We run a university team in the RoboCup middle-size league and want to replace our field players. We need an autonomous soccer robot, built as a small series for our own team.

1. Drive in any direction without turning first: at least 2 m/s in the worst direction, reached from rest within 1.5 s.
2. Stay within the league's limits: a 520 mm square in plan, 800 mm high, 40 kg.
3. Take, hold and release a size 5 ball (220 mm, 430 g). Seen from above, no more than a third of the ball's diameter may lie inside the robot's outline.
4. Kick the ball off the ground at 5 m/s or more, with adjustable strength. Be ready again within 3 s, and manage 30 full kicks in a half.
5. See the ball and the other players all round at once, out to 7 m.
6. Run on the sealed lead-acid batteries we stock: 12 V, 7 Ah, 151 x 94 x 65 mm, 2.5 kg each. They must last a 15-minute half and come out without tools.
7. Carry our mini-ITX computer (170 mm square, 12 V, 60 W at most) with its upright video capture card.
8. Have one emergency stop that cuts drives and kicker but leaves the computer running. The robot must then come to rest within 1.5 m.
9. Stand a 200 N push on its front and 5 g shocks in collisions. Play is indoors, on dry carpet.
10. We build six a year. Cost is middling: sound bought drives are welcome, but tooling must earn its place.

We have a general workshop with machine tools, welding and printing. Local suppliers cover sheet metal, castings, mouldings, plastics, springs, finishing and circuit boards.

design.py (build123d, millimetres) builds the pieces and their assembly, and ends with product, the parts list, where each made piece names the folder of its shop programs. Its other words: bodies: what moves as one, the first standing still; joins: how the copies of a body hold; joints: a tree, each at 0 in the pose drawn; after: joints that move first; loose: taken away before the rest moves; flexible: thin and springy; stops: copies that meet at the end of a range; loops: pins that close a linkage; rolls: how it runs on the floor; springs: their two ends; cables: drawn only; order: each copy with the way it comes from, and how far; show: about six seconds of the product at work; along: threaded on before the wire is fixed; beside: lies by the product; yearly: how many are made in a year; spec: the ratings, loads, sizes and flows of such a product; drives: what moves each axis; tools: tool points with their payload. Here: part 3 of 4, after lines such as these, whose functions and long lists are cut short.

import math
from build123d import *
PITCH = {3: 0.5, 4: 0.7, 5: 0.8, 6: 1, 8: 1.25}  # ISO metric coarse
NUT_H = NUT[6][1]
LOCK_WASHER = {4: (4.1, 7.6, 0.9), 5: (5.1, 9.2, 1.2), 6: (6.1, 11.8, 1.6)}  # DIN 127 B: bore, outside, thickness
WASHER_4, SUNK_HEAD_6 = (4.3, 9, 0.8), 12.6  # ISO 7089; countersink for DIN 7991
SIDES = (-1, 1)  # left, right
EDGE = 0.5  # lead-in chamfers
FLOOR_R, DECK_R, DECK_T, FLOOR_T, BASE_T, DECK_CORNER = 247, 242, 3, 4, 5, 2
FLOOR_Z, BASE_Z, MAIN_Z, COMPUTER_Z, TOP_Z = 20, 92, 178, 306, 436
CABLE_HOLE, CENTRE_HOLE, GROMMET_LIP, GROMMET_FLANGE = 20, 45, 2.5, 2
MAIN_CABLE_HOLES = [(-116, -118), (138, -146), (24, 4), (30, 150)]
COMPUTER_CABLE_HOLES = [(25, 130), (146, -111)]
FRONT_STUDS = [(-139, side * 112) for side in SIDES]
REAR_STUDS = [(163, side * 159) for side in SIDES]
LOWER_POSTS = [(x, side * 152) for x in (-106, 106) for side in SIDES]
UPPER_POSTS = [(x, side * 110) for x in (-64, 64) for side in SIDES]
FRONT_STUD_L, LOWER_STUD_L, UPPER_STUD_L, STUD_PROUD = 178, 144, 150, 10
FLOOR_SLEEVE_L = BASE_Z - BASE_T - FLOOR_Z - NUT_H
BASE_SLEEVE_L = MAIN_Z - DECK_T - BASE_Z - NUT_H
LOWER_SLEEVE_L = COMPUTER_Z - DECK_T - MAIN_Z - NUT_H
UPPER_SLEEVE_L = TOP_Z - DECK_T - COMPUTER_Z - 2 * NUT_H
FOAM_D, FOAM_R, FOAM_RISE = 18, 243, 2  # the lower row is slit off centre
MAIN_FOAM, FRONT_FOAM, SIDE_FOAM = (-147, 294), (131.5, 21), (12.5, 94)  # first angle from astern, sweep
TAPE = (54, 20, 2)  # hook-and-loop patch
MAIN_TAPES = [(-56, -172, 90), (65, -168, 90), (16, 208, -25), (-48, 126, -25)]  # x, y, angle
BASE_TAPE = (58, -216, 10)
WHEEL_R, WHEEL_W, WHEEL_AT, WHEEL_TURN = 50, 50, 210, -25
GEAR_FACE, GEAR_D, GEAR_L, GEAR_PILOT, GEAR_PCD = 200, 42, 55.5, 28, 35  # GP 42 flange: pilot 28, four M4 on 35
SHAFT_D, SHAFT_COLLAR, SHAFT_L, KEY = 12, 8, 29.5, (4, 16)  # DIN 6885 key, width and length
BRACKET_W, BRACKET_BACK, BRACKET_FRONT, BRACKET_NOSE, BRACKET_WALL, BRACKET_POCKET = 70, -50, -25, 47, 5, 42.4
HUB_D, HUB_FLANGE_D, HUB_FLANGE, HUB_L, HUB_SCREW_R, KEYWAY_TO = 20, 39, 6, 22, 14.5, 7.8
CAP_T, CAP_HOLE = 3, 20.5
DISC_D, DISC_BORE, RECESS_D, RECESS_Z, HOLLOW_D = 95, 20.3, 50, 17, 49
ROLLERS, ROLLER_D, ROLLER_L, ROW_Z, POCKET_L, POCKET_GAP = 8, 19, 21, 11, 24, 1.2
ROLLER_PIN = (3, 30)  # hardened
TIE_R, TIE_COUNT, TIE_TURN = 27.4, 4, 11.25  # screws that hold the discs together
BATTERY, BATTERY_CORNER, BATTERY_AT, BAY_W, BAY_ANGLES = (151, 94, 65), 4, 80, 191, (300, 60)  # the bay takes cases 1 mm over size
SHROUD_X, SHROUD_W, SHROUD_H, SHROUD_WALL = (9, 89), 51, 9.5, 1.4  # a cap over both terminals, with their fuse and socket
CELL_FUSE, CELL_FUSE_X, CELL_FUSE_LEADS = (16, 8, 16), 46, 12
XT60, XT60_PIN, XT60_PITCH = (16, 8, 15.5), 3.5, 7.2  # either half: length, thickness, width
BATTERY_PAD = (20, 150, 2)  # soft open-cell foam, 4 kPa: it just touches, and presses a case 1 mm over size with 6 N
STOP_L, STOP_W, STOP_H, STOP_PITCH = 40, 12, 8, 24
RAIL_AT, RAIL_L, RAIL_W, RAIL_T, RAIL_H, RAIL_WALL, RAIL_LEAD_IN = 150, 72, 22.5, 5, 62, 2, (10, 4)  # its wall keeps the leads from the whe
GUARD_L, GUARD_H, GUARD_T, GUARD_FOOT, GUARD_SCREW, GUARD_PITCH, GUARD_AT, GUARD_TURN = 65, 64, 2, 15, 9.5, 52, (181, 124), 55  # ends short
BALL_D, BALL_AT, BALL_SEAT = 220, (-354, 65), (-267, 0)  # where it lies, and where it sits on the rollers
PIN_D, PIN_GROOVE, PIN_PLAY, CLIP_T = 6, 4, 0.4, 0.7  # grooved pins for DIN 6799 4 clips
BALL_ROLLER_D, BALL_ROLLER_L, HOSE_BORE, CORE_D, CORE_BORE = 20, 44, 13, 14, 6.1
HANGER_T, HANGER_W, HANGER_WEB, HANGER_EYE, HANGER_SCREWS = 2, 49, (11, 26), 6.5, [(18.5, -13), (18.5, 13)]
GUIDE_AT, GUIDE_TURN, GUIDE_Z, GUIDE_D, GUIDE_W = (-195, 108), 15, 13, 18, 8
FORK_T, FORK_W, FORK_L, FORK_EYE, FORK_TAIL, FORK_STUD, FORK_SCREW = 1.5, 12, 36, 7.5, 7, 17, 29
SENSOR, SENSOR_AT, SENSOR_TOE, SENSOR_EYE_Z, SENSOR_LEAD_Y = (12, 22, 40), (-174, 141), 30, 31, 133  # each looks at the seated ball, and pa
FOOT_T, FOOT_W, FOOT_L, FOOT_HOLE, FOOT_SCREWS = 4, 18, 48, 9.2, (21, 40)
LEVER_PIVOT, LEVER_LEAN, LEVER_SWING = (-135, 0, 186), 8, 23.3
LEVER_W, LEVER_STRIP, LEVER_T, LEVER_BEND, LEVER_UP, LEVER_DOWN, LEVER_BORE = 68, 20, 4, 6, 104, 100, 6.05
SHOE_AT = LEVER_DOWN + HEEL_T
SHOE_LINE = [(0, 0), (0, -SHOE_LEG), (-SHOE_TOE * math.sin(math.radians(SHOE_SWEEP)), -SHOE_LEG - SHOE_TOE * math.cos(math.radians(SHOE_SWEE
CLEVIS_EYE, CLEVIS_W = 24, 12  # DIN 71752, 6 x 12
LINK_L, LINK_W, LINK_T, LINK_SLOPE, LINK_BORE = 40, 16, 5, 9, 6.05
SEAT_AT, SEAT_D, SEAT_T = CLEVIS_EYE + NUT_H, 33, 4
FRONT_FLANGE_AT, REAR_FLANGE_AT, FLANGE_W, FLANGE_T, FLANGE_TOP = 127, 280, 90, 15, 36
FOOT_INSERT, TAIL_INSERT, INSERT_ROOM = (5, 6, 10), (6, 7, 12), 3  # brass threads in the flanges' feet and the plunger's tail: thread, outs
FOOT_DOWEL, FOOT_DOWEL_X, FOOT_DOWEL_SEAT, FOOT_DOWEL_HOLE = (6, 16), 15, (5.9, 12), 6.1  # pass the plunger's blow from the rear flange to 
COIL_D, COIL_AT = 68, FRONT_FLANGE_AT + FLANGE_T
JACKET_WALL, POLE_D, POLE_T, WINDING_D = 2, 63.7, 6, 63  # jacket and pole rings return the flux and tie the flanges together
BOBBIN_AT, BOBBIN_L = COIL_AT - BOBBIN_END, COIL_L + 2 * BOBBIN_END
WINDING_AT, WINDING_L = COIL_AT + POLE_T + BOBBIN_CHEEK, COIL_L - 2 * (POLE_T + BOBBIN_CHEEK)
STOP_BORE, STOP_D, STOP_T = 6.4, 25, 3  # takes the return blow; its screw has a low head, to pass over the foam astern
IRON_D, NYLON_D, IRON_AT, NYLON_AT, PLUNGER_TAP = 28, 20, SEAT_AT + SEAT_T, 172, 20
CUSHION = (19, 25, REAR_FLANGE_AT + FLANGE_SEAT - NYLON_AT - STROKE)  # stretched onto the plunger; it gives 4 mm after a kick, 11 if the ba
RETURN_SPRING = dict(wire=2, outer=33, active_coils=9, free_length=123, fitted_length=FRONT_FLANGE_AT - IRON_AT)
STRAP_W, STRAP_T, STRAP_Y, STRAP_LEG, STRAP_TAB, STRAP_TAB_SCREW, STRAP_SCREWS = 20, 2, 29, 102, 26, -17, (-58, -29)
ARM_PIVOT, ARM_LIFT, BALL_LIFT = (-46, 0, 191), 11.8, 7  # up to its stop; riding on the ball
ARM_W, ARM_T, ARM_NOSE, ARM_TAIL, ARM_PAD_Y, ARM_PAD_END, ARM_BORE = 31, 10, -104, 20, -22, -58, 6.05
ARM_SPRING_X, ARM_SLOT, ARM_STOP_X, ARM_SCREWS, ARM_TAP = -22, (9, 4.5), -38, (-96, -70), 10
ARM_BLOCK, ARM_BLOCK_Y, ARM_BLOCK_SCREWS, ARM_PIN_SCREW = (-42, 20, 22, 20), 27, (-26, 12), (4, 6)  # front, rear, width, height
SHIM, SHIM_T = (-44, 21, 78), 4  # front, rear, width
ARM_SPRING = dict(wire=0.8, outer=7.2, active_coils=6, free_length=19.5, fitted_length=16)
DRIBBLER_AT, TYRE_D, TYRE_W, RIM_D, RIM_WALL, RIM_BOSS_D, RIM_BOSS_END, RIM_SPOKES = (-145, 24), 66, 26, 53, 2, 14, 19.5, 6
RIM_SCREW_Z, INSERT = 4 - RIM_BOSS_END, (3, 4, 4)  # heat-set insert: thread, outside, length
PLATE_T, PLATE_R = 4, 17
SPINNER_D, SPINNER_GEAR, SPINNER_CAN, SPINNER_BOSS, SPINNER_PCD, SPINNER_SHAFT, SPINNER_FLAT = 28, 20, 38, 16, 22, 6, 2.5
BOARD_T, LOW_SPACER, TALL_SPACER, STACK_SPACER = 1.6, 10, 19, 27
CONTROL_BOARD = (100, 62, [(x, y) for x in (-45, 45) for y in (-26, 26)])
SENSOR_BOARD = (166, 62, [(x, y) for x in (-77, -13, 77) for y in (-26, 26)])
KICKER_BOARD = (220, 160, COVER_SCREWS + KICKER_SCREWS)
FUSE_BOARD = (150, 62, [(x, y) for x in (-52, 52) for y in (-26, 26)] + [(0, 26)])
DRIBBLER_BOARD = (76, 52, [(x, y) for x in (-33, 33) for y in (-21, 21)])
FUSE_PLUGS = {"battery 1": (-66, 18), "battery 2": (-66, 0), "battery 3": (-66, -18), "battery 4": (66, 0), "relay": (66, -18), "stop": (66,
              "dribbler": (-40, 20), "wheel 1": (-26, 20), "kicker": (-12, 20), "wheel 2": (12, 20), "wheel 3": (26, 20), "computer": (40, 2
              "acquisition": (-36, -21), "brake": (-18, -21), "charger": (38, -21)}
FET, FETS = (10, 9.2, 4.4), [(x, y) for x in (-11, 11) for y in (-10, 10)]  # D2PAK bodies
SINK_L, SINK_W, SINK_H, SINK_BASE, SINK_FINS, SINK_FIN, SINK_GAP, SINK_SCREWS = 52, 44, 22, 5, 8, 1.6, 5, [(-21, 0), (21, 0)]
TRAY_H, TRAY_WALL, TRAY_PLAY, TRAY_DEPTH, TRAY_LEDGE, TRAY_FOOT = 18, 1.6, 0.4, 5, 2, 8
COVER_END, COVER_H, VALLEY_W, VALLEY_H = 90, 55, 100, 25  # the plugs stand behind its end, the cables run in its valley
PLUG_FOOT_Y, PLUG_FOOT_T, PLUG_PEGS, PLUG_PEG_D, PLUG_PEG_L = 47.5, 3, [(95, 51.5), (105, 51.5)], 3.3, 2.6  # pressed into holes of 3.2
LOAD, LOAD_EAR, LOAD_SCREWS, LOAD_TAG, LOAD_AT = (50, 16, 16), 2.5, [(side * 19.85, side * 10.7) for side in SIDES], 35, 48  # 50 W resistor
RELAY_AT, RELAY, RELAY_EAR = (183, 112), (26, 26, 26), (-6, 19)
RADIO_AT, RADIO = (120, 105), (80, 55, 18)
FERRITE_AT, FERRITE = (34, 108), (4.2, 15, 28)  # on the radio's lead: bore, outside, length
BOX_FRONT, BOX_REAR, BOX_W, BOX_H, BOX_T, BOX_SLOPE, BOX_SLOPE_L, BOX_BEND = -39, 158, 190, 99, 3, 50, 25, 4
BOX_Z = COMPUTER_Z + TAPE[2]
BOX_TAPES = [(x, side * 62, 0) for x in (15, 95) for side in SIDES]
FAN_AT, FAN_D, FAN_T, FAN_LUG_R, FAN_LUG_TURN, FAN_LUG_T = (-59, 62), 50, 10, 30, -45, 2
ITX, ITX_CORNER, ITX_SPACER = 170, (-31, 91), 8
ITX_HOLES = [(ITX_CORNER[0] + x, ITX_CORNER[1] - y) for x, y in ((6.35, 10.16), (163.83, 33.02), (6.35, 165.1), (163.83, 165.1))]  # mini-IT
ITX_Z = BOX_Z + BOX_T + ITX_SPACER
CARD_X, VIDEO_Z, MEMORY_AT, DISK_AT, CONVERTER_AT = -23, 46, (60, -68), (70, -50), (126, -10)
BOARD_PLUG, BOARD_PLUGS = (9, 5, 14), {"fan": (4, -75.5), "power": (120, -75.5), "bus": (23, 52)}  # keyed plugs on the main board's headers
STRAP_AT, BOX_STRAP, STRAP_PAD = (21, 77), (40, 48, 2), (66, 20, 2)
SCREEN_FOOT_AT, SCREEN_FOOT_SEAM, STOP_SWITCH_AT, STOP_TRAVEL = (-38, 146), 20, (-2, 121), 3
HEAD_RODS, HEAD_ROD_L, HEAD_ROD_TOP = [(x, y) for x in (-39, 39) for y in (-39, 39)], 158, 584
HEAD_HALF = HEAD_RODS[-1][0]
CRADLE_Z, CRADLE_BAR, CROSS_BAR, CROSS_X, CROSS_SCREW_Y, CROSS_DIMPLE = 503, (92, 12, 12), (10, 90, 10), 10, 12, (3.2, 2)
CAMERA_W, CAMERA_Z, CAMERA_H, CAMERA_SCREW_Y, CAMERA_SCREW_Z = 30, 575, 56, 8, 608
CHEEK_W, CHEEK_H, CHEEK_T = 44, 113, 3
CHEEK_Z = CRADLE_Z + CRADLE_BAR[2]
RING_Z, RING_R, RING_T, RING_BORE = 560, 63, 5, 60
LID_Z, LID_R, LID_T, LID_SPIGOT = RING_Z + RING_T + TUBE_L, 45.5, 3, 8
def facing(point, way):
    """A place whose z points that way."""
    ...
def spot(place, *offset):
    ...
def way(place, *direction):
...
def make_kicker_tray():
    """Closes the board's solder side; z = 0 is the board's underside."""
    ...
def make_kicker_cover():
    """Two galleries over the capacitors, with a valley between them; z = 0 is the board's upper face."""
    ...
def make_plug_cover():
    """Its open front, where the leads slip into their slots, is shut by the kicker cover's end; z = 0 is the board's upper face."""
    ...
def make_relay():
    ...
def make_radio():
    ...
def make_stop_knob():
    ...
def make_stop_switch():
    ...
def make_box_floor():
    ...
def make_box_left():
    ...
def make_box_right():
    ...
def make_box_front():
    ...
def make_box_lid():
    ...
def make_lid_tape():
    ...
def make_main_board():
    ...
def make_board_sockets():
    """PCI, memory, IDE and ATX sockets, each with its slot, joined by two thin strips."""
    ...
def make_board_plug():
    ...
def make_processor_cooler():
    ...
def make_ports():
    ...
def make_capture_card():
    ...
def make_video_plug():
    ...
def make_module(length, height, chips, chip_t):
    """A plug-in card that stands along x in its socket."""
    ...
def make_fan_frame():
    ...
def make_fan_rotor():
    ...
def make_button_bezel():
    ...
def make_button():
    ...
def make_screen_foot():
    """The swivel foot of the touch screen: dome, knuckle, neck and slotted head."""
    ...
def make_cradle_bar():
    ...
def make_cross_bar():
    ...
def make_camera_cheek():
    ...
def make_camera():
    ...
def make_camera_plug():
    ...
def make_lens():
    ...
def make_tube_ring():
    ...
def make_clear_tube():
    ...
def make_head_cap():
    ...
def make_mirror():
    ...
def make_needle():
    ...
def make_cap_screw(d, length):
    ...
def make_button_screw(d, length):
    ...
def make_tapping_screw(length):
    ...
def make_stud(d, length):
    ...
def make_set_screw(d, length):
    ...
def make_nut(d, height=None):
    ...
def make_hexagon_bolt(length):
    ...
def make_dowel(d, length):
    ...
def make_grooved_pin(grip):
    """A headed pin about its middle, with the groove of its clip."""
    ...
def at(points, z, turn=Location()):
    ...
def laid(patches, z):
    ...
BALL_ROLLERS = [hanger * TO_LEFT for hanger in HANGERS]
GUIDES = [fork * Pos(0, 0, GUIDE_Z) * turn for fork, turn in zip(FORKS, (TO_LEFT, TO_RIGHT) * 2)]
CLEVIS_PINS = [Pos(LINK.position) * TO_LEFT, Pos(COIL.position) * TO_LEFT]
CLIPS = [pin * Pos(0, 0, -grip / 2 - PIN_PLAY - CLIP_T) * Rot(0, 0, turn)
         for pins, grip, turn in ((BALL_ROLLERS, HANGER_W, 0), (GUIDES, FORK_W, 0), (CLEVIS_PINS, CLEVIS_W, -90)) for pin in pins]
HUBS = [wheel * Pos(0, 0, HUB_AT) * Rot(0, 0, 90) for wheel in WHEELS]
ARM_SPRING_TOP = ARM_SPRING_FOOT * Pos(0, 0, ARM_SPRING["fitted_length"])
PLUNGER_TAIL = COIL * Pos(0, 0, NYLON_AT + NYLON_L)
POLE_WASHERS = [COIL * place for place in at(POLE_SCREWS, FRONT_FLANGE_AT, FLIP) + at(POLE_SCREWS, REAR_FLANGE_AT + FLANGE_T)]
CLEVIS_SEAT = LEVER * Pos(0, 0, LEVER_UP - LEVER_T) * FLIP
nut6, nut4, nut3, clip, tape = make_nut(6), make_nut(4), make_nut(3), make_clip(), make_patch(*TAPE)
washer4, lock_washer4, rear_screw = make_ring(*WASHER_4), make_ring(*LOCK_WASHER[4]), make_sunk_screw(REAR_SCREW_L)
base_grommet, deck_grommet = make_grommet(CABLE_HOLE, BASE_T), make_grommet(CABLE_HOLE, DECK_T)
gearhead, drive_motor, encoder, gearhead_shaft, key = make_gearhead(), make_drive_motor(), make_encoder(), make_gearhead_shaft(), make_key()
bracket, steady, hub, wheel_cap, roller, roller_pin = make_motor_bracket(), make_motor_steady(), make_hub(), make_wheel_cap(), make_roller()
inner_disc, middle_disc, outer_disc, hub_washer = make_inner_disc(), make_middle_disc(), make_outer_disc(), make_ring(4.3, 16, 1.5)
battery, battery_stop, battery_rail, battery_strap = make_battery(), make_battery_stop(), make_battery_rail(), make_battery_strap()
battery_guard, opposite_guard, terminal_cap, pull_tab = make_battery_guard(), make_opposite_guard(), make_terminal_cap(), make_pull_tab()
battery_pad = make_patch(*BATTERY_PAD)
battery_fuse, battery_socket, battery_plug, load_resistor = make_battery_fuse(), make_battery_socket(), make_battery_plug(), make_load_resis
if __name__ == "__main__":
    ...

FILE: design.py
    roller_bush, foot_insert, foot_dowel, lock_washer5 = make_roller_bush(), make_insert(*FOOT_INSERT), make_dowel(*FOOT_DOWEL), make_ring(*LOCK_WASHER[5])
    lock_washer6, pin_screw, board_plug = make_ring(*LOCK_WASHER[6]), make_set_screw(*ARM_PIN_SCREW), make_board_plug()
    front_stud, lower_stud, upper_stud, head_rod = (make_stud(6, n) for n in (FRONT_STUD_L, LOWER_STUD_L, UPPER_STUD_L, HEAD_ROD_L))
    floor_sleeve, base_sleeve, lower_sleeve, upper_sleeve = (make_sleeve(n) for n in (FLOOR_SLEEVE_L, BASE_SLEEVE_L, LOWER_SLEEVE_L, UPPER_SLEEVE_L))
    front_bumper, side_bumper, hoop_foot = make_bumper(FRONT_FOAM[1], BASE_T, FOAM_RISE), make_side_bumper(), make_hoop_foot()
    hanger, core, roller_tyre = make_roller_hanger(), make_roller_core(), make_ring(HOSE_BORE, BALL_ROLLER_D, BALL_ROLLER_L - 2)
    fork, guide_wheel, sensor, long_pin, short_pin = make_guide_fork(), make_guide_wheel(), make_ball_sensor(), make_grooved_pin(HANGER_W), make_grooved_pin(CLEVIS_W)
    lever_block, lever_pin, lever_washer, clevis = make_lever_block(), make_dowel(6, 22), make_ring(6.4, 12, 1.6), make_clevis()
    strap, pole_ring, arm_block = make_flange_strap(), make_pole_ring(), make_arm_block()
    power_board, control_board, transistor, sink = make_power_board(), make_board(*CONTROL_BOARD), make_transistor(), make_heat_sink()
    sink_pad, itx_spacer = make_patch(34, 32, SINK_GAP - FET[2]), make_nut(3, ITX_SPACER)

    low_spacer, tall_spacer, stack_spacer, sink_spacer = (make_ring(3.2, 6, n) for n in (LOW_SPACER, TALL_SPACER, STACK_SPACER, SINK_GAP))
    cradle_bar, cross_bar, cheek = make_cradle_bar(), make_cross_bar(), make_camera_cheek()
    cap = {size: make_cap_screw(*size) for size in ((3, 6), (3, 10), (3, 16), (3, 45), (3, 50), (4, 20), (4, 45))}
    dome = {size: make_button_screw(*size) for size in ((3, 6), (3, 8), (3, 12), (3, 16), (3, 20), (3, 25), (4, 6), (4, 10), (4, 12), (4, 20), (5, 14), (5, 16), (5, 20), (6, 12), (6, 16), (6, 20))}
    tie_screw, hood_screw = make_tapping_screw(45), make_tapping_screw(13)

    assembly = Compound(children=[
        Pos(0, 0, FLOOR_Z - FLOOR_T) * make_floor_plate(),  # Floor plate-1
        Pos(0, 0, BASE_Z - BASE_T) * make_base_deck(),  # Base deck-1
        Pos(0, 0, MAIN_Z - DECK_T) * make_main_deck(),  # Main deck-1
        Pos(0, 0, COMPUTER_Z - DECK_T) * make_computer_deck(),  # Computer deck-1
        Pos(0, 0, TOP_Z - DECK_T) * make_top_deck(),  # Top deck-1
        *[place * front_stud for place in at(FRONT_STUDS, MAIN_Z + STUD_PROUD)],  # Front stud
        *[place * rear_screw for place in at(REAR_STUDS, BASE_Z - BASE_T, FLIP)],  # Rear post screw
        *[place * lower_stud for place in at(LOWER_POSTS, COMPUTER_Z + NUT_H + 1)],  # Lower stud
        *[place * upper_stud for place in at(UPPER_POSTS, TOP_Z + STUD_PROUD)],  # Upper stud
        *[place * floor_sleeve for place in at(FRONT_STUDS, FLOOR_Z + NUT_H)],  # Floor sleeve
        *[place * base_sleeve for place in at(FRONT_STUDS + REAR_STUDS, BASE_Z + NUT_H)],  # Base sleeve
        *[place * lower_sleeve for place in at(LOWER_POSTS, MAIN_Z + NUT_H)],  # Lower sleeve
        *[place * upper_sleeve for place in at(UPPER_POSTS, COMPUTER_Z + NUT_H)],  # Upper sleeve
        *[place * nut6 for z in (FLOOR_Z, FLOOR_Z - FLOOR_T - NUT_H) for place in at(FRONT_STUDS, z)],  # Floor nut
        *[place * nut6 for z in (BASE_Z, MAIN_Z) for place in at(FRONT_STUDS + REAR_STUDS, z)],  # Base nut
        *[place * nut6 for z in (MAIN_Z, MAIN_Z - DECK_T - NUT_H, COMPUTER_Z) for place in at(LOWER_POSTS, z)],  # Lower post nut
        *[place * nut6 for z in (COMPUTER_Z, COMPUTER_Z - DECK_T - NUT_H, TOP_Z - DECK_T - NUT_H, TOP_Z) for place in at(UPPER_POSTS, z)],  # Upper post nut
        Pos(0, 0, BASE_Z) * make_grommet(CENTRE_HOLE, BASE_T),  # Centre grommet-1
        *[place * base_grommet for place in at(BASE_CABLE_HOLES, BASE_Z)],  # Base grommet
        *[place * deck_grommet for place in at(MAIN_CABLE_HOLES, MAIN_Z) + at(COMPUTER_CABLE_HOLES, COMPUTER_Z)],  # Deck grommet
        Pos(0, 0, MAIN_Z - DECK_T / 2) * Rot(0, 0, MAIN_FOAM[0]) * make_bumper(MAIN_FOAM[1], DECK_T),  # Main bumper-1
        *[Pos(0, 0, BASE_Z - BASE_T / 2) * Rot(0, 0, start) * front_bumper for start in (-sum(FRONT_FOAM), FRONT_FOAM[0])],  # Front bumper
        *[Pos(0, 0, BASE_Z - BASE_T / 2) * Rot(0, 0, start) * side_bumper for start in (-sum(SIDE_FOAM), SIDE_FOAM[0])],  # Side bumper
        *[place * tape for place in laid(MAIN_TAPES + [(*RADIO_AT, 0)], MAIN_Z) + laid([BASE_TAPE], BASE_Z) + laid(BOX_TAPES, COMPUTER_Z)],  # Hook tape
        BOX * Pos(STRAP_AT[0], -BOX_W / 2 - BOX_STRAP[2], STRAP_AT[1] + STRAP_PAD[1] / 2) * TO_LEFT * make_patch(*STRAP_PAD),  # Strap pad-1
        HOOP * make_hoop(),  # Hoop-1
        HOOP * make_hoop_foam(),  # Hoop foam-1
        *[place * hoop_foot for place in FEET],  # Hoop foot
        *[place * cap[3, 16] for place in at(FOOT_HOLES, MAIN_Z + FOOT_T)],  # Hoop screw

        *[place * bracket for place in GEARS],  # Motor bracket
        *[place * steady for place in STEADIES],  # Motor steady
        *[place * gearhead for place in GEARS],  # Gearhead
        *[place * drive_motor for place in GEARS],  # Drive motor
        *[place * encoder for place in GEARS],  # Encoder
        *[place * Rot(0, 0, WHEEL_TURN) * gearhead_shaft for place in GEARS],  # Gearhead shaft
        *[place * Rot(0, 0, WHEEL_TURN) * Pos(0, 3.5, (SHAFT_COLLAR + SHAFT_L) / 2) * TO_RIGHT * key for place in GEARS],  # Key
        *[gear * place * Pos(0, 0, BRACKET_WALL) * dome[4, 12] for gear in GEARS for place in PolarLocations(GEAR_PCD / 2, 4, 45)],  # Gearhead screw
        *[place * dome[6, 12] for place in at(BRACKET_SCREWS, FLOOR_Z - FLOOR_T, FLIP)],  # Floor screw
        *[place * dome[6, 16] for place in at(BRACKET_SCREWS, BASE_Z)],  # Bracket screw
        *[place * dome[5, 16] for place in at(STEADY_SCREWS, BASE_Z)],  # Steady screw
        *[place * hub for place in HUBS],  # Hub
        *[place * Pos(0, 0, HUB_L) * hub_washer for place in HUBS],  # Hub washer
        *[place * Pos(0, 0, HUB_L + 1.5) * lock_washer4 for place in HUBS],  # Hub lock washer
        *[place * Pos(0, 0, HUB_L + 1.5 + LOCK_WASHER[4][2]) * dome[4, 10] for place in HUBS],  # Hub screw
        *[place * inner_disc for place in WHEELS],  # Inner disc
        *[place * middle_disc for place in WHEELS],  # Middle disc
        *[place * outer_disc for place in WHEELS],  # Outer disc
        *[place * roller for place in ROLLER_PLACES],  # Roller
        *[place * roller_bush for place in ROLLER_PLACES],  # Roller bush
        *[place * Pos(0, 0, -ROLLER_PIN[1] / 2) * roller_pin for place in ROLLER_PLACES],  # Roller pin
        *[wheel * place * Pos(0, 0, -WHEEL_W / 2) * FLIP * tie_screw for wheel in WHEELS for place in PolarLocations(TIE_R, TIE_COUNT, TIE_TURN)],  # Tie screw
        *[place * Pos(0, 0, RECESS_Z) * wheel_cap for place in WHEELS],  # Wheel cap
        *[place * Pos(side * HUB_SCREW_R, 0, RECESS_Z + CAP_T) * cap[4, 20] for place in WHEELS for side in SIDES],  # Wheel screw

        *[place * battery for place in BATTERIES],  # Battery
        *[place * terminal_cap for place in SHROUDS],  # Terminal cap
        *[place * Pos(CELL_FUSE_X, 0, -SHROUD_W / 2) * battery_fuse for place in SHROUDS],  # Battery fuse
        *[place * Pos(SHROUD_X[1], 0) * battery_socket for place in SHROUDS],  # Battery socket
        *[place * Pos(SHROUD_X[1], 0) * battery_plug for place in SHROUDS],  # Battery plug
        *[place * pull_tab for place in SHROUDS],  # Pull tab
        *[bay * Pos(0, 0, BATTERY[2] / 2) * battery_strap for bay in BAYS],  # Battery strap
        *[bay * Pos(BATTERY_AT + BATTERY[0] / 2, 0, BASE_Z - BASE_T - FLOOR_Z - BATTERY_PAD[2]) * battery_pad for bay in BAYS],  # Battery pad
        *[place * battery_rail for place in RAILS],  # Battery rail
        *[place * dome[4, 10] for place in at(RAIL_HOLES, FLOOR_Z + RAIL_T)],  # Rail screw
        *[place * battery_stop for place in STOPS],  # Battery stop
        *[place * battery_guard for place in GUARDS[::2]],  # Battery guard
        *[place * opposite_guard for place in GUARDS[1::2]],  # Opposite guard
        *[place * dome[4, 12] for place in at(STOP_SCREWS, FLOOR_Z + STOP_H)],  # Battery stop screw
        *[place * dome[4, 6] for place in at(GUARD_SCREWS, FLOOR_Z + GUARD_T)],  # Guard screw
        LOADS[0] * load_resistor,  # Charge resistor-1
        LOADS[1] * load_resistor,  # Brake resistor-1
        *[place * dome[3, 6] for place in at(LOAD_HOLES, FLOOR_Z + LOAD_EAR)],  # Resistor screw

        *[place * hanger for place in HANGERS],  # Roller hanger
        *[place * dome[4, 12] for place in at(HANGER_HOLES, BASE_Z)],  # Hanger screw
        *[place * nut4 for place in at(HANGER_HOLES, BASE_Z - BASE_T - HANGER_T, FLIP)],  # Hanger nut
        *[place * Pos(0, 0, -BALL_ROLLER_L / 2) * core for place in BALL_ROLLERS],  # Roller core
        *[place * Pos(0, 0, 1 - BALL_ROLLER_L / 2) * roller_tyre for place in BALL_ROLLERS],  # Roller sleeve
        *[place * long_pin for place in BALL_ROLLERS],  # Roller axle
        *[place * fork for place in FORKS],  # Guide fork
        *[place * Pos(FORK_SCREW, 0, FORK_T) * cap[3, 6] for place in FORKS],  # Fork screw
        *[place * dome[3, 20] for z in (FLOOR_Z - FLOOR_T, BASE_Z - BASE_T) for place in at(FORK_STUD_HOLES, z, FLIP)],  # Fork bolt
        *[place * Pos(FORK_STUD, 0, FORK_T) * nut3 for place in FORKS],  # Fork nut
        *[place * Pos(0, 0, -GUIDE_W / 2) * guide_wheel for place in GUIDES],  # Guide wheel
        *[place * short_pin for place in GUIDES],  # Guide pin
        *[place * clip for place in CLIPS],  # Clip
        Pos(0, 0, BASE_Z) * make_left_hood(),  # Left hood-1
        Pos(0, 0, BASE_Z) * make_right_hood(),  # Right hood-1
        *[place * sensor for place in SENSORS],  # Ball sensor
        *[place * hood_screw for place in at(HOOD_HOLES, BASE_Z - BASE_T, FLIP)],  # Hood screw

        LEVER * make_lever_frame(),  # Lever frame-1
        LEVER * Pos(0, 0, -SHOE_AT) * make_heel(),  # Heel-1
        LEVER * Pos(0, 0, -SHOE_AT) * make_shoe(),  # Shoe-1
        *[place * lever_block for place in LEVER_BLOCKS],  # Lever block
        *[Pos(LEVER_PIVOT) * turn * Pos(0, 0, LEVER_W / 2 - LEVER_T - EDGE) * lever_pin for turn in (TO_LEFT, TO_RIGHT)],  # Lever pin
        *[Pos(LEVER_PIVOT) * turn * Pos(0, 0, LEVER_W / 2 + 0.1) * lever_washer for turn in (TO_LEFT, TO_RIGHT)],  # Lever washer
        *[place * dome[5, 16] for place in at(LEVER_BLOCK_HOLES, MAIN_Z - DECK_T, FLIP)],  # Lever block screw
        LEVER * Pos(0, 0, LEVER_UP + CLEVIS_EYE) * clevis,  # Clevis-1
        COIL * Rot(0, 180, 90) * clevis,  # Clevis-2
        CLEVIS_SEAT * lock_washer6,  # Clevis lock washer-1
        CLEVIS_SEAT * Pos(0, 0, LOCK_WASHER[6][2]) * make_hexagon_bolt(16),  # Clevis bolt-1
        *[place * short_pin for place in CLEVIS_PINS],  # Clevis pin
        LINK * TO_LEFT * Pos(0, 0, -LINK_T / 2) * make_link(),  # Link-1
        COIL * Pos(0, 0, CLEVIS_EYE - 10) * FLIP * make_stud(6, 35),  # Clevis stud-1
        COIL * Pos(0, 0, CLEVIS_EYE) * nut6,  # Clevis nut-1
        COIL * Pos(0, 0, SEAT_AT) * make_spring_seat(),  # Spring seat-1
        COIL * Pos(0, 0, IRON_AT) * make_iron_plunger(),  # Iron plunger-1
        COIL * Pos(0, 0, NYLON_AT + 18) * make_stud(8, 35),  # Plunger stud-1
        COIL * Pos(0, 0, NYLON_AT) * make_nylon_plunger(),  # Nylon plunger-1
        PLUNGER_TAIL * make_ring(STOP_BORE, STOP_D, STOP_T),  # Stop ring-1
        PLUNGER_TAIL * make_insert(*TAIL_INSERT),  # Plunger insert-1
        PLUNGER_TAIL * Pos(0, 0, STOP_T) * lock_washer6,  # Stop ring lock washer-1
        PLUNGER_TAIL * Pos(0, 0, STOP_T + LOCK_WASHER[6][2]) * dome[6, 16],  # Stop ring screw-1
        COIL * Pos(0, 0, IRON_AT) * make_spring(**RETURN_SPRING),  # Return spring-1
        COIL * Pos(0, 0, REAR_FLANGE_AT + FLANGE_T) * make_buffer(),  # Buffer-1
        COIL * Pos(0, 0, NYLON_AT) * make_ring(*CUSHION),  # Cushion-1
        COIL * Pos(0, 0, FRONT_FLANGE_AT) * make_front_flange(),  # Front flange-1
        COIL * Pos(0, 0, REAR_FLANGE_AT) * make_rear_flange(),  # Rear flange-1
        COIL * Pos(0, 0, BOBBIN_AT) * make_bobbin(),  # Bobbin-1
        COIL * Pos(0, 0, WINDING_AT) * make_winding(),  # Kicker coil-1
        *[COIL * Pos(0, 0, along) * pole_ring for along in (COIL_AT, REAR_FLANGE_AT - POLE_T)],  # Pole ring
        JACKET * make_coil_jacket(),  # Coil jacket-1
        *[place * washer4 for place in POLE_WASHERS],  # Pole washer
        *[place * Pos(0, 0, WASHER_4[2]) * dome[4, 20] for place in POLE_WASHERS],  # Pole screw
        *[place * foot_insert for place in at(FLANGE_HOLES, MAIN_Z, FLIP)],  # Flange insert
        *[place * foot_dowel for place in at(DOWEL_HOLES, MAIN_Z + FOOT_DOWEL_SEAT[1], FLIP)],  # Flange dowel
        *[place * lock_washer5 for place in at(FLANGE_HOLES, MAIN_Z - DECK_T, FLIP)],  # Flange lock washer
        *[place * dome[5, 14] for place in at(FLANGE_HOLES, MAIN_Z - DECK_T - LOCK_WASHER[5][2], FLIP)],  # Flange screw
        *[place * strap for place in STRAPS],  # Flange strap
        *[COIL * Pos(side * STRAP_Y, y, FRONT_FLANGE_AT - STRAP_T) * FLIP * dome[4, 12] for side in SIDES for y in STRAP_SCREWS],  # Strap screw
        *[place * dome[3, 8] for place in at(STRAP_HOLES, COMPUTER_Z)],  # Tab screw
        *[place * nut3 for place in at(STRAP_HOLES, COMPUTER_Z - DECK_T - STRAP_T, FLIP)],  # Tab nut

        Pos(ARM_PIVOT[0], 0, MAIN_Z) * make_shim(),  # Shim-1
        *[place * arm_block for place in ARM_BLOCKS],  # Arm block
        *[place * dome[5, 20] for place in at(ARM_BLOCK_HOLES, MAIN_Z - DECK_T, FLIP)],  # Arm block screw
        ARM * TO_LEFT * Pos(0, 0, -35) * make_dowel(6, 70),  # Arm pin-1
        *[place * pin_screw for place in at(plan(ARM_BLOCKS), ARM_PIVOT[2] + PIN_D / 2 + ARM_PIN_SCREW[1])],  # Arm pin screw
        ARM * make_dribbler_arm(),  # Dribbler arm-1
        ARM_SPRING_FOOT * make_spring(**ARM_SPRING),  # Arm spring-1
        ARM_SPRING_TOP * washer4,  # Spring washer-1
        ARM_SPRING_TOP * Pos(0, 0, WASHER_4[2]) * cap[4, 45],  # Spring screw-1
        Pos(*plan([ARM_SPRING_FOOT])[0], MAIN_Z - DECK_T) * FLIP * nut4,  # Lock nut-1
        Pos(ARM_PIVOT[0] + ARM_STOP_X, 0, MAIN_Z + SHIM_T + 20) * make_set_screw(4, 20),  # Stop screw-1
        ARM * Pos(ARM_STOP_X, 0, ARM_T / 2) * nut4,  # Lock nut-2
        ARM * Pos(0, ARM_PAD_Y) * TO_LEFT * make_motor_plate(),  # Motor plate-1
        *[ARM * Pos(x, ARM_PAD_Y - PLATE_T) * TO_LEFT * dome[4, 12] for x in ARM_SCREWS],  # Plate screw
        SPINNER * make_dribbler_motor(),  # Dribbler motor-1
        SPINNER * make_dribbler_shaft(),  # Dribbler shaft-1
        *[SPINNER * place * Pos(0, 0, PLATE_T) * dome[3, 8] for place in PolarLocations(SPINNER_PCD / 2, 4, 45)],  # Motor screw
        DRIBBLER * make_dribbler_rim(),  # Dribbler rim-1
        DRIBBLER * make_tyre(),  # Dribbler tyre-1
        DRIBBLER * Pos(-RIM_BOSS_D / 2, 0, RIM_SCREW_Z) * Rot(0, -90, 0) * make_insert(*INSERT),  # Rim insert-1
        DRIBBLER * Pos(-SPINNER_FLAT - 5, 0, RIM_SCREW_Z) * Rot(0, -90, 0) * make_set_screw(3, 5),  # Rim screw-1

        *[place * power_board for place in POWER_BOARDS],  # Power board
        *[board * Pos(x, y, BOARD_T) * transistor for board in POWER_BOARDS for x, y in FETS],  # Bridge transistor
        *[board * Pos(0, 0, BOARD_T + FET[2]) * sink_pad for board in POWER_BOARDS],  # Thermal pad
        *[board * Pos(0, 0, BOARD_T + SINK_GAP) * sink for board in POWER_BOARDS],  # Heat sink
        *[board * Pos(x, y, BOARD_T) * sink_spacer for board in POWER_BOARDS for x, y in SINK_SCREWS],  # Sink spacer
        *[board * Pos(x, y) * FLIP * dome[3, 12] for board in POWER_BOARDS for x, y in SINK_SCREWS],  # Sink screw
        *[place * control_board for place in CONTROL_BOARDS],  # Control board
        SENSOR_BOARD_AT * make_board(*SENSOR_BOARD),  # Acquisition board-1
        KICKER_BOARD_AT * make_board(*KICKER_BOARD[:2], KICKER_BOARD[2] + PLUG_PEGS),  # Kicker board-1
        KICKER_BOARD_AT * make_kicker_tray(),  # Kicker tray-1
        KICKER_BOARD_AT * Pos(0, 0, BOARD_T) * make_kicker_cover(),  # Kicker cover-1
        KICKER_BOARD_AT * Pos(0, 0, BOARD_T) * make_plug_cover(),  # Plug cover-1
        *[place * cap[3, 50] for place in at(COVER_HOLES, BASE_Z + TRAY_H + BOARD_T + VALLEY_H)],  # Cover screw
        DRIBBLER_BOARD_AT * make_board(*DRIBBLER_BOARD),  # Dribbler board-1
        *[place * low_spacer for place in at(SINGLE_HOLES + STACK_HOLES, BASE_Z)],  # Low spacer
        *[place * tall_spacer for place in at(FUSE_BOARD_HOLES, BASE_Z)],  # Tall spacer
        *[place * stack_spacer for place in at(STACK_HOLES, LOW_Z + BOARD_T)],  # Stack spacer
        *[place * dome[3, 16] for place in at(SINGLE_HOLES, LOW_Z + BOARD_T)],  # Board screw
        *[place * dome[3, 25] for place in at(KICKER_HOLES, BASE_Z + TRAY_H + BOARD_T)],  # Kicker board screw
        *[place * cap[3, 45] for place in at(STACK_HOLES, LOW_Z + 2 * BOARD_T + STACK_SPACER)],  # Stack screw
        FUSE_BOARD_AT * make_board(*FUSE_BOARD),  # Fuse board-1
        *[place * dome[3, 25] for place in at(FUSE_BOARD_HOLES, BASE_Z + TALL_SPACER + BOARD_T)],  # Fuse board screw
        Pos(*RELAY_AT, BASE_Z) * make_relay(),  # Main relay-1
        *[place * dome[3, 6] for place in at(SWITCHGEAR_HOLES, BASE_Z + 2)],  # Switchgear screw
        Pos(*RADIO_AT, MAIN_Z + TAPE[2]) * make_radio(),  # Radio-1
        FERRITE_PLACE * Pos(0, 0, -FERRITE[2] / 2) * make_ring(*FERRITE),  # Ferrite-1
        Pos(*STOP_SWITCH_AT, TOP_Z) * make_stop_switch(),  # Stop switch-1

        Pos(*STOP_SWITCH_AT, TOP_Z - DECK_T) * FLIP * make_nut(12),  # Switch nut-1
        Pos(*STOP_SWITCH_AT, TOP_Z) * make_stop_knob(),  # Stop knob-1

        BOX * make_box_floor(),  # Box floor-1
        BOX * Pos(0, BOX_T - BOX_W / 2) * TO_LEFT * make_box_left(),  # Box left wall-1
        BOX * Pos(0, BOX_W / 2) * TO_LEFT * make_box_right(),  # Box right wall-1
        BOX * Pos(BOX_FRONT, 0) * Plane.YZ.location * make_box_front(),  # Box front wall-1
        BOX * make_box_lid(),  # Box lid-1
        BOX * Pos(BOX_FRONT, -5, BOX_H) * make_lid_tape(),  # Lid tape-1
        BOX * Pos(STRAP_AT[0], -BOX_W / 2, STRAP_AT[1] + BOX_STRAP[1] / 2) * TO_LEFT * make_patch(*BOX_STRAP),  # Box strap-1
        *[place * itx_spacer for place in at(ITX_HOLES, BOX_Z + BOX_T)],  # Main board standoff
        *[place * dome[3, 6] for place in at(ITX_HOLES, BOX_Z, FLIP) + at(ITX_HOLES, ITX_Z + BOARD_T)],  # Standoff screw
        MAIN_BOARD * make_main_board(),  # Main board-1
        MAIN_BOARD * make_board_sockets(),  # Board sockets-1
        *[place * board_plug for place in at(BOARD_PLUGS.values(), ITX_Z + BOARD_T)],  # Board plug
        MAIN_BOARD * Pos(66, 18, BOARD_T) * make_processor_cooler(),  # Processor cooler-1
        MAIN_BOARD * Pos(0, 0, BOARD_T) * make_ports(),  # Ports-1
        MAIN_BOARD * Pos(CARD_X, 0) * make_capture_card(),  # Capture card-1
        MAIN_BOARD * Pos(CARD_X, ITX_CORNER[1], VIDEO_Z) * TO_RIGHT * make_video_plug(),  # Video plug-1
        MAIN_BOARD * Pos(*MEMORY_AT, BOARD_T + 2) * make_module(134, 34, 8, 2),  # Memory module-1
        MAIN_BOARD * Pos(*DISK_AT, BOARD_T + 2) * make_module(52, 30, 2, 2.5),  # Flash disk-1
        MAIN_BOARD * Pos(*CONVERTER_AT, BOARD_T + 2) * Rot(0, 0, 90) * make_module(38, 44, 3, 6),  # ATX converter-1
        FAN * make_fan_frame(),  # Fan frame-1
        FAN * make_fan_rotor(),  # Fan rotor-1
        *[FAN * lug * Pos(0, 0, -FAN_LUG_T) * FLIP * dome[3, 8] for lug in FAN_LUGS],  # Fan screw
        *[FAN * lug * Pos(0, 0, BOX_T) * nut3 for lug in FAN_LUGS],  # Fan nut
        BUTTON * make_button_bezel(),  # Button bezel-1
        BUTTON * Pos(0, 0, -BOX_T) * FLIP * make_nut(16),  # Button nut-1
        BUTTON * make_button(),  # Start button-1
        Pos(*SCREEN_FOOT_AT, COMPUTER_Z) * make_screen_foot(),  # Screen foot-1
        Pos(*SCREEN_FOOT_AT, COMPUTER_Z - DECK_T) * FLIP * dome[6, 12],  # Foot screw-1

        *[place * head_rod for place in at(HEAD_RODS, HEAD_ROD_TOP)],  # Head rod
        *[place * nut6 for z in (TOP_Z, TOP_Z - DECK_T - NUT_H, CRADLE_Z - NUT_H, CHEEK_Z, RING_Z - NUT_H, RING_Z + RING_T) for place in at(HEAD_RODS, z)],  # Head nut
        *[Pos(0, side * HEAD_HALF, CRADLE_Z) * cradle_bar for side in SIDES],  # Cradle bar
        *[Pos(side * CROSS_X, 0, CHEEK_Z) * cross_bar for side in SIDES],  # Cross bar
        *[Pos(a * CROSS_X, b * HEAD_HALF, CRADLE_Z) * FLIP * cap[4, 20] for a in SIDES for b in SIDES],  # Cradle screw
        *[Rot(0, 0, turn) * Pos(CAMERA_W / 2, 0, CHEEK_Z) * Plane.YZ.location * cheek for turn in (180, 0)],  # Camera cheek
        *[facing((a * (CAMERA_W / 2 + CHEEK_T), b * CROSS_SCREW_Y, CHEEK_Z + CROSS_BAR[2] / 2), (a, 0, 0)) * cap[3, 10] for a in SIDES for b in SIDES],  # Cheek screw
        *[facing((a * (CAMERA_W / 2 + CHEEK_T), b * CAMERA_SCREW_Y, CAMERA_SCREW_Z), (a, 0, 0)) * dome[3, 8] for a in SIDES for b in SIDES],  # Camera screw
        Pos(0, 0, CAMERA_Z) * make_camera(),  # Camera-1
        Pos(0, -7, CAMERA_Z - 1) * make_camera_plug(),  # Camera plug-1
        Pos(0, 0, CAMERA_Z + CAMERA_H + 3) * make_lens(),  # Lens-1
        Pos(0, 0, RING_Z) * make_tube_ring(),  # Tube ring-1
        Pos(0, 0, RING_Z + RING_T) * make_clear_tube(),  # Clear tube-1
        Pos(0, 0, LID_Z) * make_head_cap(),  # Head cap-1
        Pos(0, 0, MIRROR_Z) * make_mirror(),  # Mirror-1
        Pos(0, 0, MIRROR_Z) * make_needle(),  # Needle-1
        Pos(0, 0, LID_Z + LID_T) * dome[6, 20],  # Mirror screw-1

        Pos(*BALL_AT, BALL_D / 2) * make_ball(),  # Ball-1
    ])


def copies(name, first, last=None):
    """The names of copies first to last; with one number."""
    first, last = (first, last) if last else (1, first)
    return [f"{name}-{k}" for k in range(first, last + 1)]


def nth(name, k, count):
    """The names of the k-th set of count copies."""
    return copies(name, (k - 1) * count + 1, k * count)


def put(names, direction=(0, 0, 1), travel=60):
    return {"put": [names] if isinstance(names, str) else list(names), "from": list(direction), "travel": travel}


def group(name, first, *steps):
    return {"group": name, "steps": [{"put": [first] if isinstance(first, str) else first}, *steps]}


def made(name, material, finish, **more):
    return {name: {"folder": name.lower().replace(" ", "_"), "material": material, "finish": finish, **more}}


def bought(name, what, material, finish, grams, **more):
    return {name: {"bought": what, "material": material, "finish": finish, "grams": grams, **more}}


def thread(d, start, end, male=False, pitch=None):
    return {"male": male, "d": d, "pitch": pitch or PITCH[d], "from": list(start), "to": list(end)}


def hinge(name, on, moves, place, **more):
    return {"name": name, "type": "hinge", "on": on, "moves": moves, "at": spot(place, 0, 0, 0), "axis": way(place, 0, 0, 1), **more}


UP, DOWN, AHEAD, ASTERN, LEFT, RIGHT = (0, 0, 1), (0, 0, -1), (-1, 0, 0), (1, 0, 0), (0, -1, 0), (0, 1, 0)
BACK, FORTH = way(COIL, 0, 0, 1), way(COIL, 0, 0, -1)
SHEET, BAR, STEEL, STRONG_STEEL, BLACK = "aluminium 5052-H32", "aluminium 6061-T6", "mild steel S235", "structural steel S355", "black paint"
GEARMOTOR = "brushed DC motor RE 40, 24 V, 150 W, with planetary gearbox GP 42 15:1 and encoder of 500 pulses"
SPINNER_MOTOR = "planetary gear motor 28 mm, 24 V, 1100 rpm, 0.1 N m, 1 A"
COMPUTER = "mini-ITX main board, 1 GHz, 20 W, with cooler and I2C header"
STOP_SWITCH = "push-pull emergency stop switch 12 mm, 1 NC, 48 V 3 A"
START_BUTTON = "push button switch 16 mm, momentary, 3 A"
ROLL_WAY = way(GEARS[0], -1, 0, 0)  # wheel A rolls this way; B and C turn back at half its rate and slip on their rollers
BALL_WAY, BALL_RUN = spot(Pos((Vector(BALL_AT) - Vector(BALL_SEAT)).normalized()), 0, 0, 0), round(math.dist(BALL_AT, BALL_SEAT))
SHOE_TIP = spot(LEVER, SHOE_LINE[2][0], 0, SHOE_LINE[2][1] - SHOE_AT)
BOX_FAN = "round axial fan 50 x 10, 12 V, 1.2 W"
STANDARD = {
    "ISO4032 M6": ["Floor nut", "Base nut", "Lower post nut", "Upper post nut", "Head nut", "Clevis nut"], "ISO4032 M4": ["Hanger nut", "Lock nut"], "ISO4032 M3": ["Tab nut", "Fork nut", "Fan nut"],
    f"ROD M6x{FRONT_STUD_L}": ["Front stud"], f"ROD M6x{LOWER_STUD_L}": ["Lower stud"],
    f"ROD M6x{UPPER_STUD_L}": ["Upper stud"], f"ROD M6x{HEAD_ROD_L}": ["Head rod"],
    "ISO7380 M3x6": ["Switchgear screw", "Standoff screw", "Resistor screw"], "ISO7380 M3x8": ["Tab screw", "Motor screw", "Camera screw", "Fan screw"], "ISO7380 M3x12": ["Sink screw"],
    "ISO7380 M3x16": ["Board screw"], "ISO4762 M3x16": ["Hoop screw"], "ISO7380 M3x20": ["Fork bolt"], "ISO7380 M3x25": ["Kicker board screw", "Fuse board screw"],
    "ISO4762 M3x45": ["Stack screw"], "ISO4762 M3x50": ["Cover screw"], "ISO7380 M4x6": ["Guard screw"], "ISO7380 M4x10": ["Rail screw"],
    "ISO7380 M4x12": ["Gearhead screw", "Hanger screw", "Strap screw", "Plate screw"], "ISO7380 M4x20": ["Pole screw"],
    "ISO7380 M5x14": ["Flange screw"], "ISO7380 M5x16": ["Steady screw", "Lever block screw"],
    "ISO7380 M5x20": ["Arm block screw"], "ISO7380 M6x12": ["Floor screw", "Foot screw"], "ISO7380 M6x16": ["Bracket screw", "Stop ring screw"], "ISO7380 M6x20": ["Mirror screw"],
    "ISO4762 M3x6": ["Fork screw"], "ISO4762 M3x10": ["Cheek screw"], "ISO4762 M4x20": ["Cradle screw"],
    "ISO4762 M4x45": ["Spring screw"], "ISO4017 M6x16": ["Clevis bolt"],
    "ISO4026 M3x5": ["Rim screw"], "ISO4026 M4x6": ["Arm pin screw"], "ISO4026 M4x20": ["Stop screw"], "ROD M6x35": ["Clevis stud"], "ROD M8x35": ["Plunger stud"],
    "TAPPING 2.9x45": ["Tie screw"], "TAPPING 2.9x13": ["Hood screw"], "ISO2338 6x16": ["Flange dowel"], "ISO2338 6x22": ["Lever pin"], "ISO2338 6x70": ["Arm pin"],
    "ISO7089 M4": ["Spring washer", "Pole washer"], "DIN6799 4": ["Clip"], "ISO4035 M12x1": ["Switch nut"],
}


def travel(distance):
    """The moves that carry the robot that far along wheel A's way."""
    turn = -round(math.degrees(distance / WHEEL_R) / 2)
    return {"roll": distance, "wheel B": turn, "wheel C": turn}


def wheel_body(k):
    names = [f"{name}-{k}" for name in ("Gearhead shaft", "Key", "Hub", "Hub washer", "Hub lock washer", "Hub screw", "Inner disc", "Middle disc", "Outer disc", "Wheel cap")]
    return names + nth("Roller pin", k, 2 * ROLLERS) + nth("Tie screw", k, TIE_COUNT) + nth("Wheel screw", k, 2)


def drive_steps(k):
    out, inward = way(GEARS[k - 1], 0, 0, 1), way(GEARS[k - 1], 0, 0, -1)
    return [group(f"drive {k}", f"Motor bracket-{k}", put([f"{name}-{k}" for name in ("Gearhead", "Drive motor", "Encoder", "Gearhead shaft")], inward, 90),
                  put(nth("Gearhead screw", k, 4), out, 20), put(f"Motor steady-{k}", inward, 100), put(f"Key-{k}", way(WHEELS[k - 1], 0, 1, 0), 10),
                  put(f"Hub-{k}", out, 30), put(f"Hub washer-{k}", out, 10), put(f"Hub lock washer-{k}", out, 10), put(f"Hub screw-{k}", out, 15)),
            put(f"@drive {k}", UP, 80), put(nth("Floor screw", k, 2), DOWN, 12)]


def wheel_steps(k):
    out, inward, numbers = way(WHEELS[k - 1], 0, 0, 1), way(WHEELS[k - 1], 0, 0, -1), range((k - 1) * 2 * ROLLERS + 1, k * 2 * ROLLERS + 1)
    rollers = [step for n in numbers for step in (group(f"roller {n}", f"Roller bush-{n}", *[put(f"{name}-{n}", way(ROLLER_PLACES[n - 1], 0, 0, 1), 30) for name in ("Roller", "Roller pin")]),
                                                  put(f"@roller {n}", out, 20))]
    return [group(f"wheel {k}", f"Inner disc-{k}", *rollers[:2 * ROLLERS], put(f"Middle disc-{k}", out, 30), *rollers[2 * ROLLERS:], put(f"Outer disc-{k}", out, 30),
                  put(nth("Tie screw", k, TIE_COUNT), inward, 50)),
            put(f"@wheel {k}", out, 75), put(f"Wheel cap-{k}", out, 20), put(nth("Wheel screw", k, 2), out, 30)]


def battery_steps(k):
    """A battery gets its cap and tab, is plugged in at the bay's mouth and pushed home."""
    out, face = way(SHROUDS[k - 1], 1, 0, 0), way(SHROUDS[k - 1], 0, 1, 0)
    return [group(f"battery {k}", f"Battery-{k}",
                  group(f"terminal cap {k}", f"Terminal cap-{k}", put([f"Battery fuse-{k}", f"Battery socket-{k}"], way(SHROUDS[k - 1], 0, -1, 0), 10)),
                  put([f"@terminal cap {k}"], face, 10), put(f"Pull tab-{k}", way(SHROUDS[k - 1], 1, 1, 0), 10), put(f"Battery plug-{k}", out, 10)),
            put(f"@battery {k}", out, 180)]


def guide_steps(k):
    return [group(f"guide {k}", f"Guide fork-{k}", put(f"Guide wheel-{k}", UP, 25), put(f"Guide pin-{k}", way(GUIDES[k - 1], 0, 0, 1), 20), put(f"Clip-{k + 2}", way(CLIPS[k + 1], -1, 0, 0), 10)),
            put(f"@guide {k}", UP, 25), put(f"Fork screw-{k}", UP, 20), put(f"Fork bolt-{k}", DOWN, 25), put(f"Fork nut-{k}", UP, 20)]


def ball_roller_steps(k):
    along = way(BALL_ROLLERS[k - 1], 0, 0, 1)
    return [group(f"ball roller {k}", f"Roller core-{k}", put(f"Roller sleeve-{k}", along, 50), put(f"Roller hanger-{k}", UP, 30), put(f"Roller axle-{k}", along, 55),
                  put(f"Clip-{k}", way(CLIPS[k - 1], -1, 0, 0), 10)),
            put(f"@ball roller {k}", DOWN, 20), put(nth("Hanger screw", k, 2), UP, 15), put(nth("Hanger nut", k, 2), DOWN, 20)]


def power_board_steps(k):
    return [group(f"power board {k}", f"Power board-{k}", put(nth("Bridge transistor", k, 4), UP, 10), put(f"Thermal pad-{k}", UP, 10), put(nth("Sink spacer", k, 2), UP, 10),
                  put(f"Heat sink-{k}", UP, 10), put(nth("Sink screw", k, 2), DOWN, 15)),
            put(f"@power board {k}", UP, 40)]


ORDER = [
    {"put": ["Floor plate-1"]}, *[step for k in (1, 2, 3) for step in drive_steps(k)],
    put(copies("Battery stop", 2) + copies("Battery rail", 4) + ["Charge resistor-1", "Brake resistor-1"], UP, 80),
    put(copies("Battery stop screw", 4) + copies("Rail screw", 8) + copies("Resistor screw", 4), UP, 70),
    put(copies("Battery guard", 2) + copies("Opposite guard", 2), UP, 80), put(copies("Guard screw", 8), UP, 70),
    *guide_steps(1), *guide_steps(2),
    put(copies("Front stud", 2), UP, 30), put(copies("Floor nut", 2), UP, 175), put(copies("Floor nut", 3, 4), DOWN, 8), put(copies("Floor sleeve", 2), UP, 170),
    group("base", "Base deck-1", put(copies("Battery pad", 2), DOWN, 10), put("Hook tape-6", UP, 10), *ball_roller_steps(1), *ball_roller_steps(2), *guide_steps(3), *guide_steps(4),
          put(copies("Ball sensor", 2)), put(["Left hood-1", "Right hood-1"]), put(copies("Hood screw", 4), DOWN, 20),
          put(["Centre grommet-1", *copies("Base grommet", 4)], UP, 10), put(copies("Rear post screw", 2), DOWN, 105), put(copies("Base nut", 3, 4), UP, 100)),
    put("@base", UP, 140), put(copies("Bracket screw", 6) + copies("Steady screw", 6), UP, 20),
    put(copies("Base nut", 2), UP, 100), put(copies("Base sleeve", 4), UP, 100),
    *[step for k in (1, 2, 3) for step in wheel_steps(k)],
    put(copies("Low spacer", len(SINGLE_HOLES + STACK_HOLES)) + copies("Tall spacer", len(FUSE_BOARD_HOLES)) + ["Kicker tray-1"], UP, 20),
    *[step for k in (1, 2, 3) for step in power_board_steps(k)],
    put(["Acquisition board-1", "Control board-2", "Kicker board-1", "Dribbler board-1", "Fuse board-1", "Main relay-1"]), put("Kicker cover-1"),
    put(copies("Board screw", len(SINGLE_HOLES)) + copies("Kicker board screw", len(KICKER_HOLES)) + copies("Fuse board screw", len(FUSE_BOARD_HOLES)) + ["Switchgear screw-1"], UP, 30),
    put(copies("Cover screw", len(COVER_HOLES)), UP, 55),
    put(copies("Stack spacer", 8), UP, 30), put(["Control board-1", "Control board-3"], UP, 30), put(copies("Stack screw", 8), UP, 50),
    group("main", "Main deck-1", put(copies("Deck grommet", 4), UP, 10),
          group("lever", "Lever frame-1", put("Heel-1", DOWN, 10), put("Shoe-1", DOWN, 10),
                put("Clevis lock washer-1", way(LEVER, 0, 0, -1), 10), put("Clevis bolt-1", way(LEVER, 0, 0, -1), 20), put("Clevis-1", way(LEVER, 0, 0, 1), 15),
                put("Lever washer-1", LEFT, 10), put("Lever washer-2", RIGHT, 10),
                group("left pivot", "Lever block-1", put("Lever pin-1", RIGHT, 25)), put("@left pivot", LEFT, 15),
                group("right pivot", "Lever block-2", put("Lever pin-2", LEFT, 25)), put("@right pivot", RIGHT, 15)),
          put("@lever", AHEAD, 120), put(copies("Lever block screw", 4), DOWN, 20),
          put("Shim-1", UP, 10),
          group("dribbler", "Motor plate-1", put(["Dribbler motor-1", "Dribbler shaft-1"], LEFT, 25), put(copies("Motor screw", 4), RIGHT, 10), put("Dribbler arm-1", RIGHT, 10),
                put(copies("Plate screw", 2), LEFT, 15), put("Stop screw-1", UP, 20), put("Lock nut-2", UP, 10),
                group("dribbler wheel", "Dribbler rim-1", put("Rim insert-1", AHEAD, 6), put("Dribbler tyre-1", RIGHT, 30)), put("@dribbler wheel", RIGHT, 20), put("Rim screw-1", AHEAD, 10)),
          put("@dribbler", AHEAD, 150), put("Arm pin-1", LEFT, 60), put("Arm block-1", LEFT, 25), put("Arm block-2", RIGHT, 25),
          put(copies("Arm block screw", 4), DOWN, 25), put(copies("Arm pin screw", 2), UP, 10), put("Arm spring-1", AHEAD, 15),
          group("spring screw", "Spring screw-1", put("Spring washer-1", DOWN, 50)), put("@spring screw", UP, 45), put("Lock nut-1", DOWN, 10),
          group("coil", "Bobbin-1", {"put": ["Kicker coil-1"], "in_place": "wound"}, put("Coil jacket-1", BACK, 150), put("Pole ring-1", FORTH, 20), put("Pole ring-2", BACK, 20),
                group("front flange", "Front flange-1", put(copies("Flange insert", 2), DOWN, 12)),
                put("@front flange", FORTH, 20), put(copies("Pole washer", 4), FORTH, 10), put(copies("Pole screw", 4), FORTH, 25),
                group("rear flange", "Rear flange-1", put(copies("Flange insert", 3, 4) + copies("Flange dowel", 2), DOWN, 15)),
                put("@rear flange", BACK, 20), put(copies("Pole washer", 5, 8), BACK, 10), put(copies("Pole screw", 5, 8), BACK, 25),
                put(copies("Flange strap", 2), FORTH, 10), put(copies("Strap screw", 4), FORTH, 15),
                group("plunger", "Iron plunger-1", put("Plunger stud-1", BACK, 20), put("Nylon plunger-1", BACK, 20), put("Plunger insert-1", BACK, 15), put("Clevis stud-1", FORTH, 20),
                      put("Spring seat-1", FORTH, 30), put("Clevis nut-1", FORTH, 20), put("Clevis-2", FORTH, 15), put("Cushion-1", BACK, 135), put("Return spring-1", BACK, 275)),
                put("@plunger", FORTH, 190), put("Buffer-1", BACK, 15), put("Stop ring-1", BACK, 10), put("Stop ring lock washer-1", BACK, 10), put("Stop ring screw-1", BACK, 20)),
          put("@coil", UP, 20), put(copies("Flange lock washer", 4), DOWN, 10), put(copies("Flange screw", 4), DOWN, 15),
          put("Link-1", UP, 30), put(copies("Clevis pin", 2), LEFT, 20), put(copies("Clip", 7, 8), UP, 10),
          group("hoop", "Hoop-1", put(copies("Hoop foot", 2), DOWN, 10), put("Hoop foam-1", UP, 30)), put("@hoop", UP, 20), put(copies("Hoop screw", 4), UP, 18),
          put(copies("Hook tape", 5), UP, 10), put(["Radio-1", "Ferrite-1"], UP, 10),
          put(copies("Lower stud", 4), UP, 15), put(copies("Lower post nut", 4), UP, 140), put(copies("Lower post nut", 5, 8), DOWN, 10), put(copies("Lower sleeve", 4), UP, 135)),
    put("@main", UP, 200), put(copies("Base nut", 5, 8), UP, 15),
    put("Plug cover-1", UP, 25),  # once the coil is plugged in
    group("computer deck", "Computer deck-1", put(copies("Deck grommet", 5, 6), UP, 10), put("Screen foot-1", UP, 10), put("Foot screw-1", DOWN, 15), put(copies("Hook tape", 7, 10), UP, 10),
          put(copies("Upper stud", 4), UP, 15), put(copies("Upper post nut", 4), UP, 145), put(copies("Upper post nut", 5, 8), DOWN, 10), put(copies("Upper sleeve", 4), UP, 140),
          put(copies("Upper post nut", 9, 12), UP, 25)),
    put("@computer deck", UP, 40), put(copies("Lower post nut", 9, 12), UP, 10), put(copies("Tab screw", 2), UP, 10), put(copies("Tab nut", 2), DOWN, 6),
    group("computer", "Box floor-1", put("Box left wall-1", LEFT, 10), put("Box right wall-1", RIGHT, 10), put("Box front wall-1", AHEAD, 10),
          put(copies("Main board standoff", 4), UP, 100), put(copies("Standoff screw", 4), DOWN, 10),
          put(["Main board-1", "Board sockets-1", "Processor cooler-1", "Ports-1", *copies("Board plug", 3)], UP, 100), put(copies("Standoff screw", 5, 8), UP, 90),
          put(["Capture card-1", "Memory module-1", "Flash disk-1", "ATX converter-1"], UP, 90), put(["Fan frame-1", "Fan rotor-1"], AHEAD, 15),
          put(copies("Fan screw", 2), AHEAD, 10), put(copies("Fan nut", 2), ASTERN, 4),
          put(["Button bezel-1", "Start button-1"], LEFT, 25), put("Button nut-1", RIGHT, 22), put("Box lid-1", UP, 100), put("Lid tape-1", (-1, 0, 1), 10)),
    put("@computer", UP, 150), put("Video plug-1", RIGHT, 10), put("Box strap-1", LEFT, 10), put("Strap pad-1", LEFT, 10),
    group("head", "Top deck-1", put(["Stop switch-1", "Stop knob-1"], UP, 35), put("Switch nut-1", DOWN, 30),
          put(copies("Head rod", 4), UP, 15), put(copies("Head nut", 4), UP, 150), put(copies("Head nut", 5, 8), DOWN, 10), put(copies("Head nut", 9, 12), UP, 90),
          group("camera", "Camera-1", put("Lens-1", UP, 10), put("Camera plug-1", DOWN, 10), put("Camera cheek-1", AHEAD, 10), put("Camera cheek-2", ASTERN, 10),
                put(copies("Camera screw", 2), AHEAD, 10), put(copies("Camera screw", 3, 4), ASTERN, 10), put(copies("Cross bar", 2), DOWN, 15),
                put(copies("Cheek screw", 2), AHEAD, 12), put(copies("Cheek screw", 3, 4), ASTERN, 12), put(copies("Cradle bar", 2), DOWN, 10), put(copies("Cradle screw", 4), DOWN, 25)),
          put("@camera", UP, 90), put(copies("Head nut", 13, 16), UP, 75), put(copies("Head nut", 17, 20), UP, 35), put("Tube ring-1", UP, 120), put(copies("Head nut", 21, 24), UP, 25),
          put("Clear tube-1", UP, 115),
          group("mirror", "Mirror-1", put("Needle-1", DOWN, 10), put("Head cap-1", UP, 10), put("Mirror screw-1", UP, 25)), put("@mirror", UP, 65)),
    put("@head", UP, 40), put(copies("Upper post nut", 13, 16), UP, 15),
    *[step for k in (1, 2, 3, 4) for step in battery_steps(k)], {"put": copies("Battery strap", 2), "in_place": "threaded"},
    {"put": ["Main bumper-1"], "in_place": "wound"},  # a straight cord, bent round the rim
    put("Front bumper-1", (-0.79, -0.62, 0), 20), put("Front bumper-2", (-0.79, 0.62, 0), 20), put("Side bumper-1", (0.5, -0.87, 0), 30), put("Side bumper-2", (0.5, 0.87, 0), 30),
    put("Ball-1", AHEAD, 60),
]


def end(place, point, out=UP, body="frame"):
    """Where a cable is fixed, and the way it leaves."""
    return body, spot(place, *point), way(place, *out)


def plug(board, place, x=0, y=0, height=8):
    """An upright header of a board; x and y lead from its middle to the pin of a single wire."""
    return end(board, (place[0] + x, place[1] + y, BOARD_T + height))


def fuse_plug(name, x=0, y=0):
    return plug(FUSE_BOARD_AT, FUSE_PLUGS[name], x, y, 12)


def main_plug(name, x=0):
    return plug(MAIN_BOARD, BOARD_PLUGS[name], x, height=BOARD_PLUG[2])


def in_cap(k, x, z, out):
    """A point in the cap of battery k; z counts toward its minus blade."""
    return end(SHROUDS[k], (x, XT60[1] / 2, z), out)


def load_tag(k, side):
    return end(LOADS[k], (side * (LOAD_TAG - 2), 0, LOAD[2] / 2))


def eye(side):
    return end(Pos(SENSOR_AT[0], side * SENSOR_LEAD_Y, BASE_Z), (2, 0, 3), ASTERN)


def converter(side, y, z):
    return end(MAIN_BOARD, (CONVERTER_AT[0] + side * 6, CONVERTER_AT[1] + y, z), (side, 0, 0))
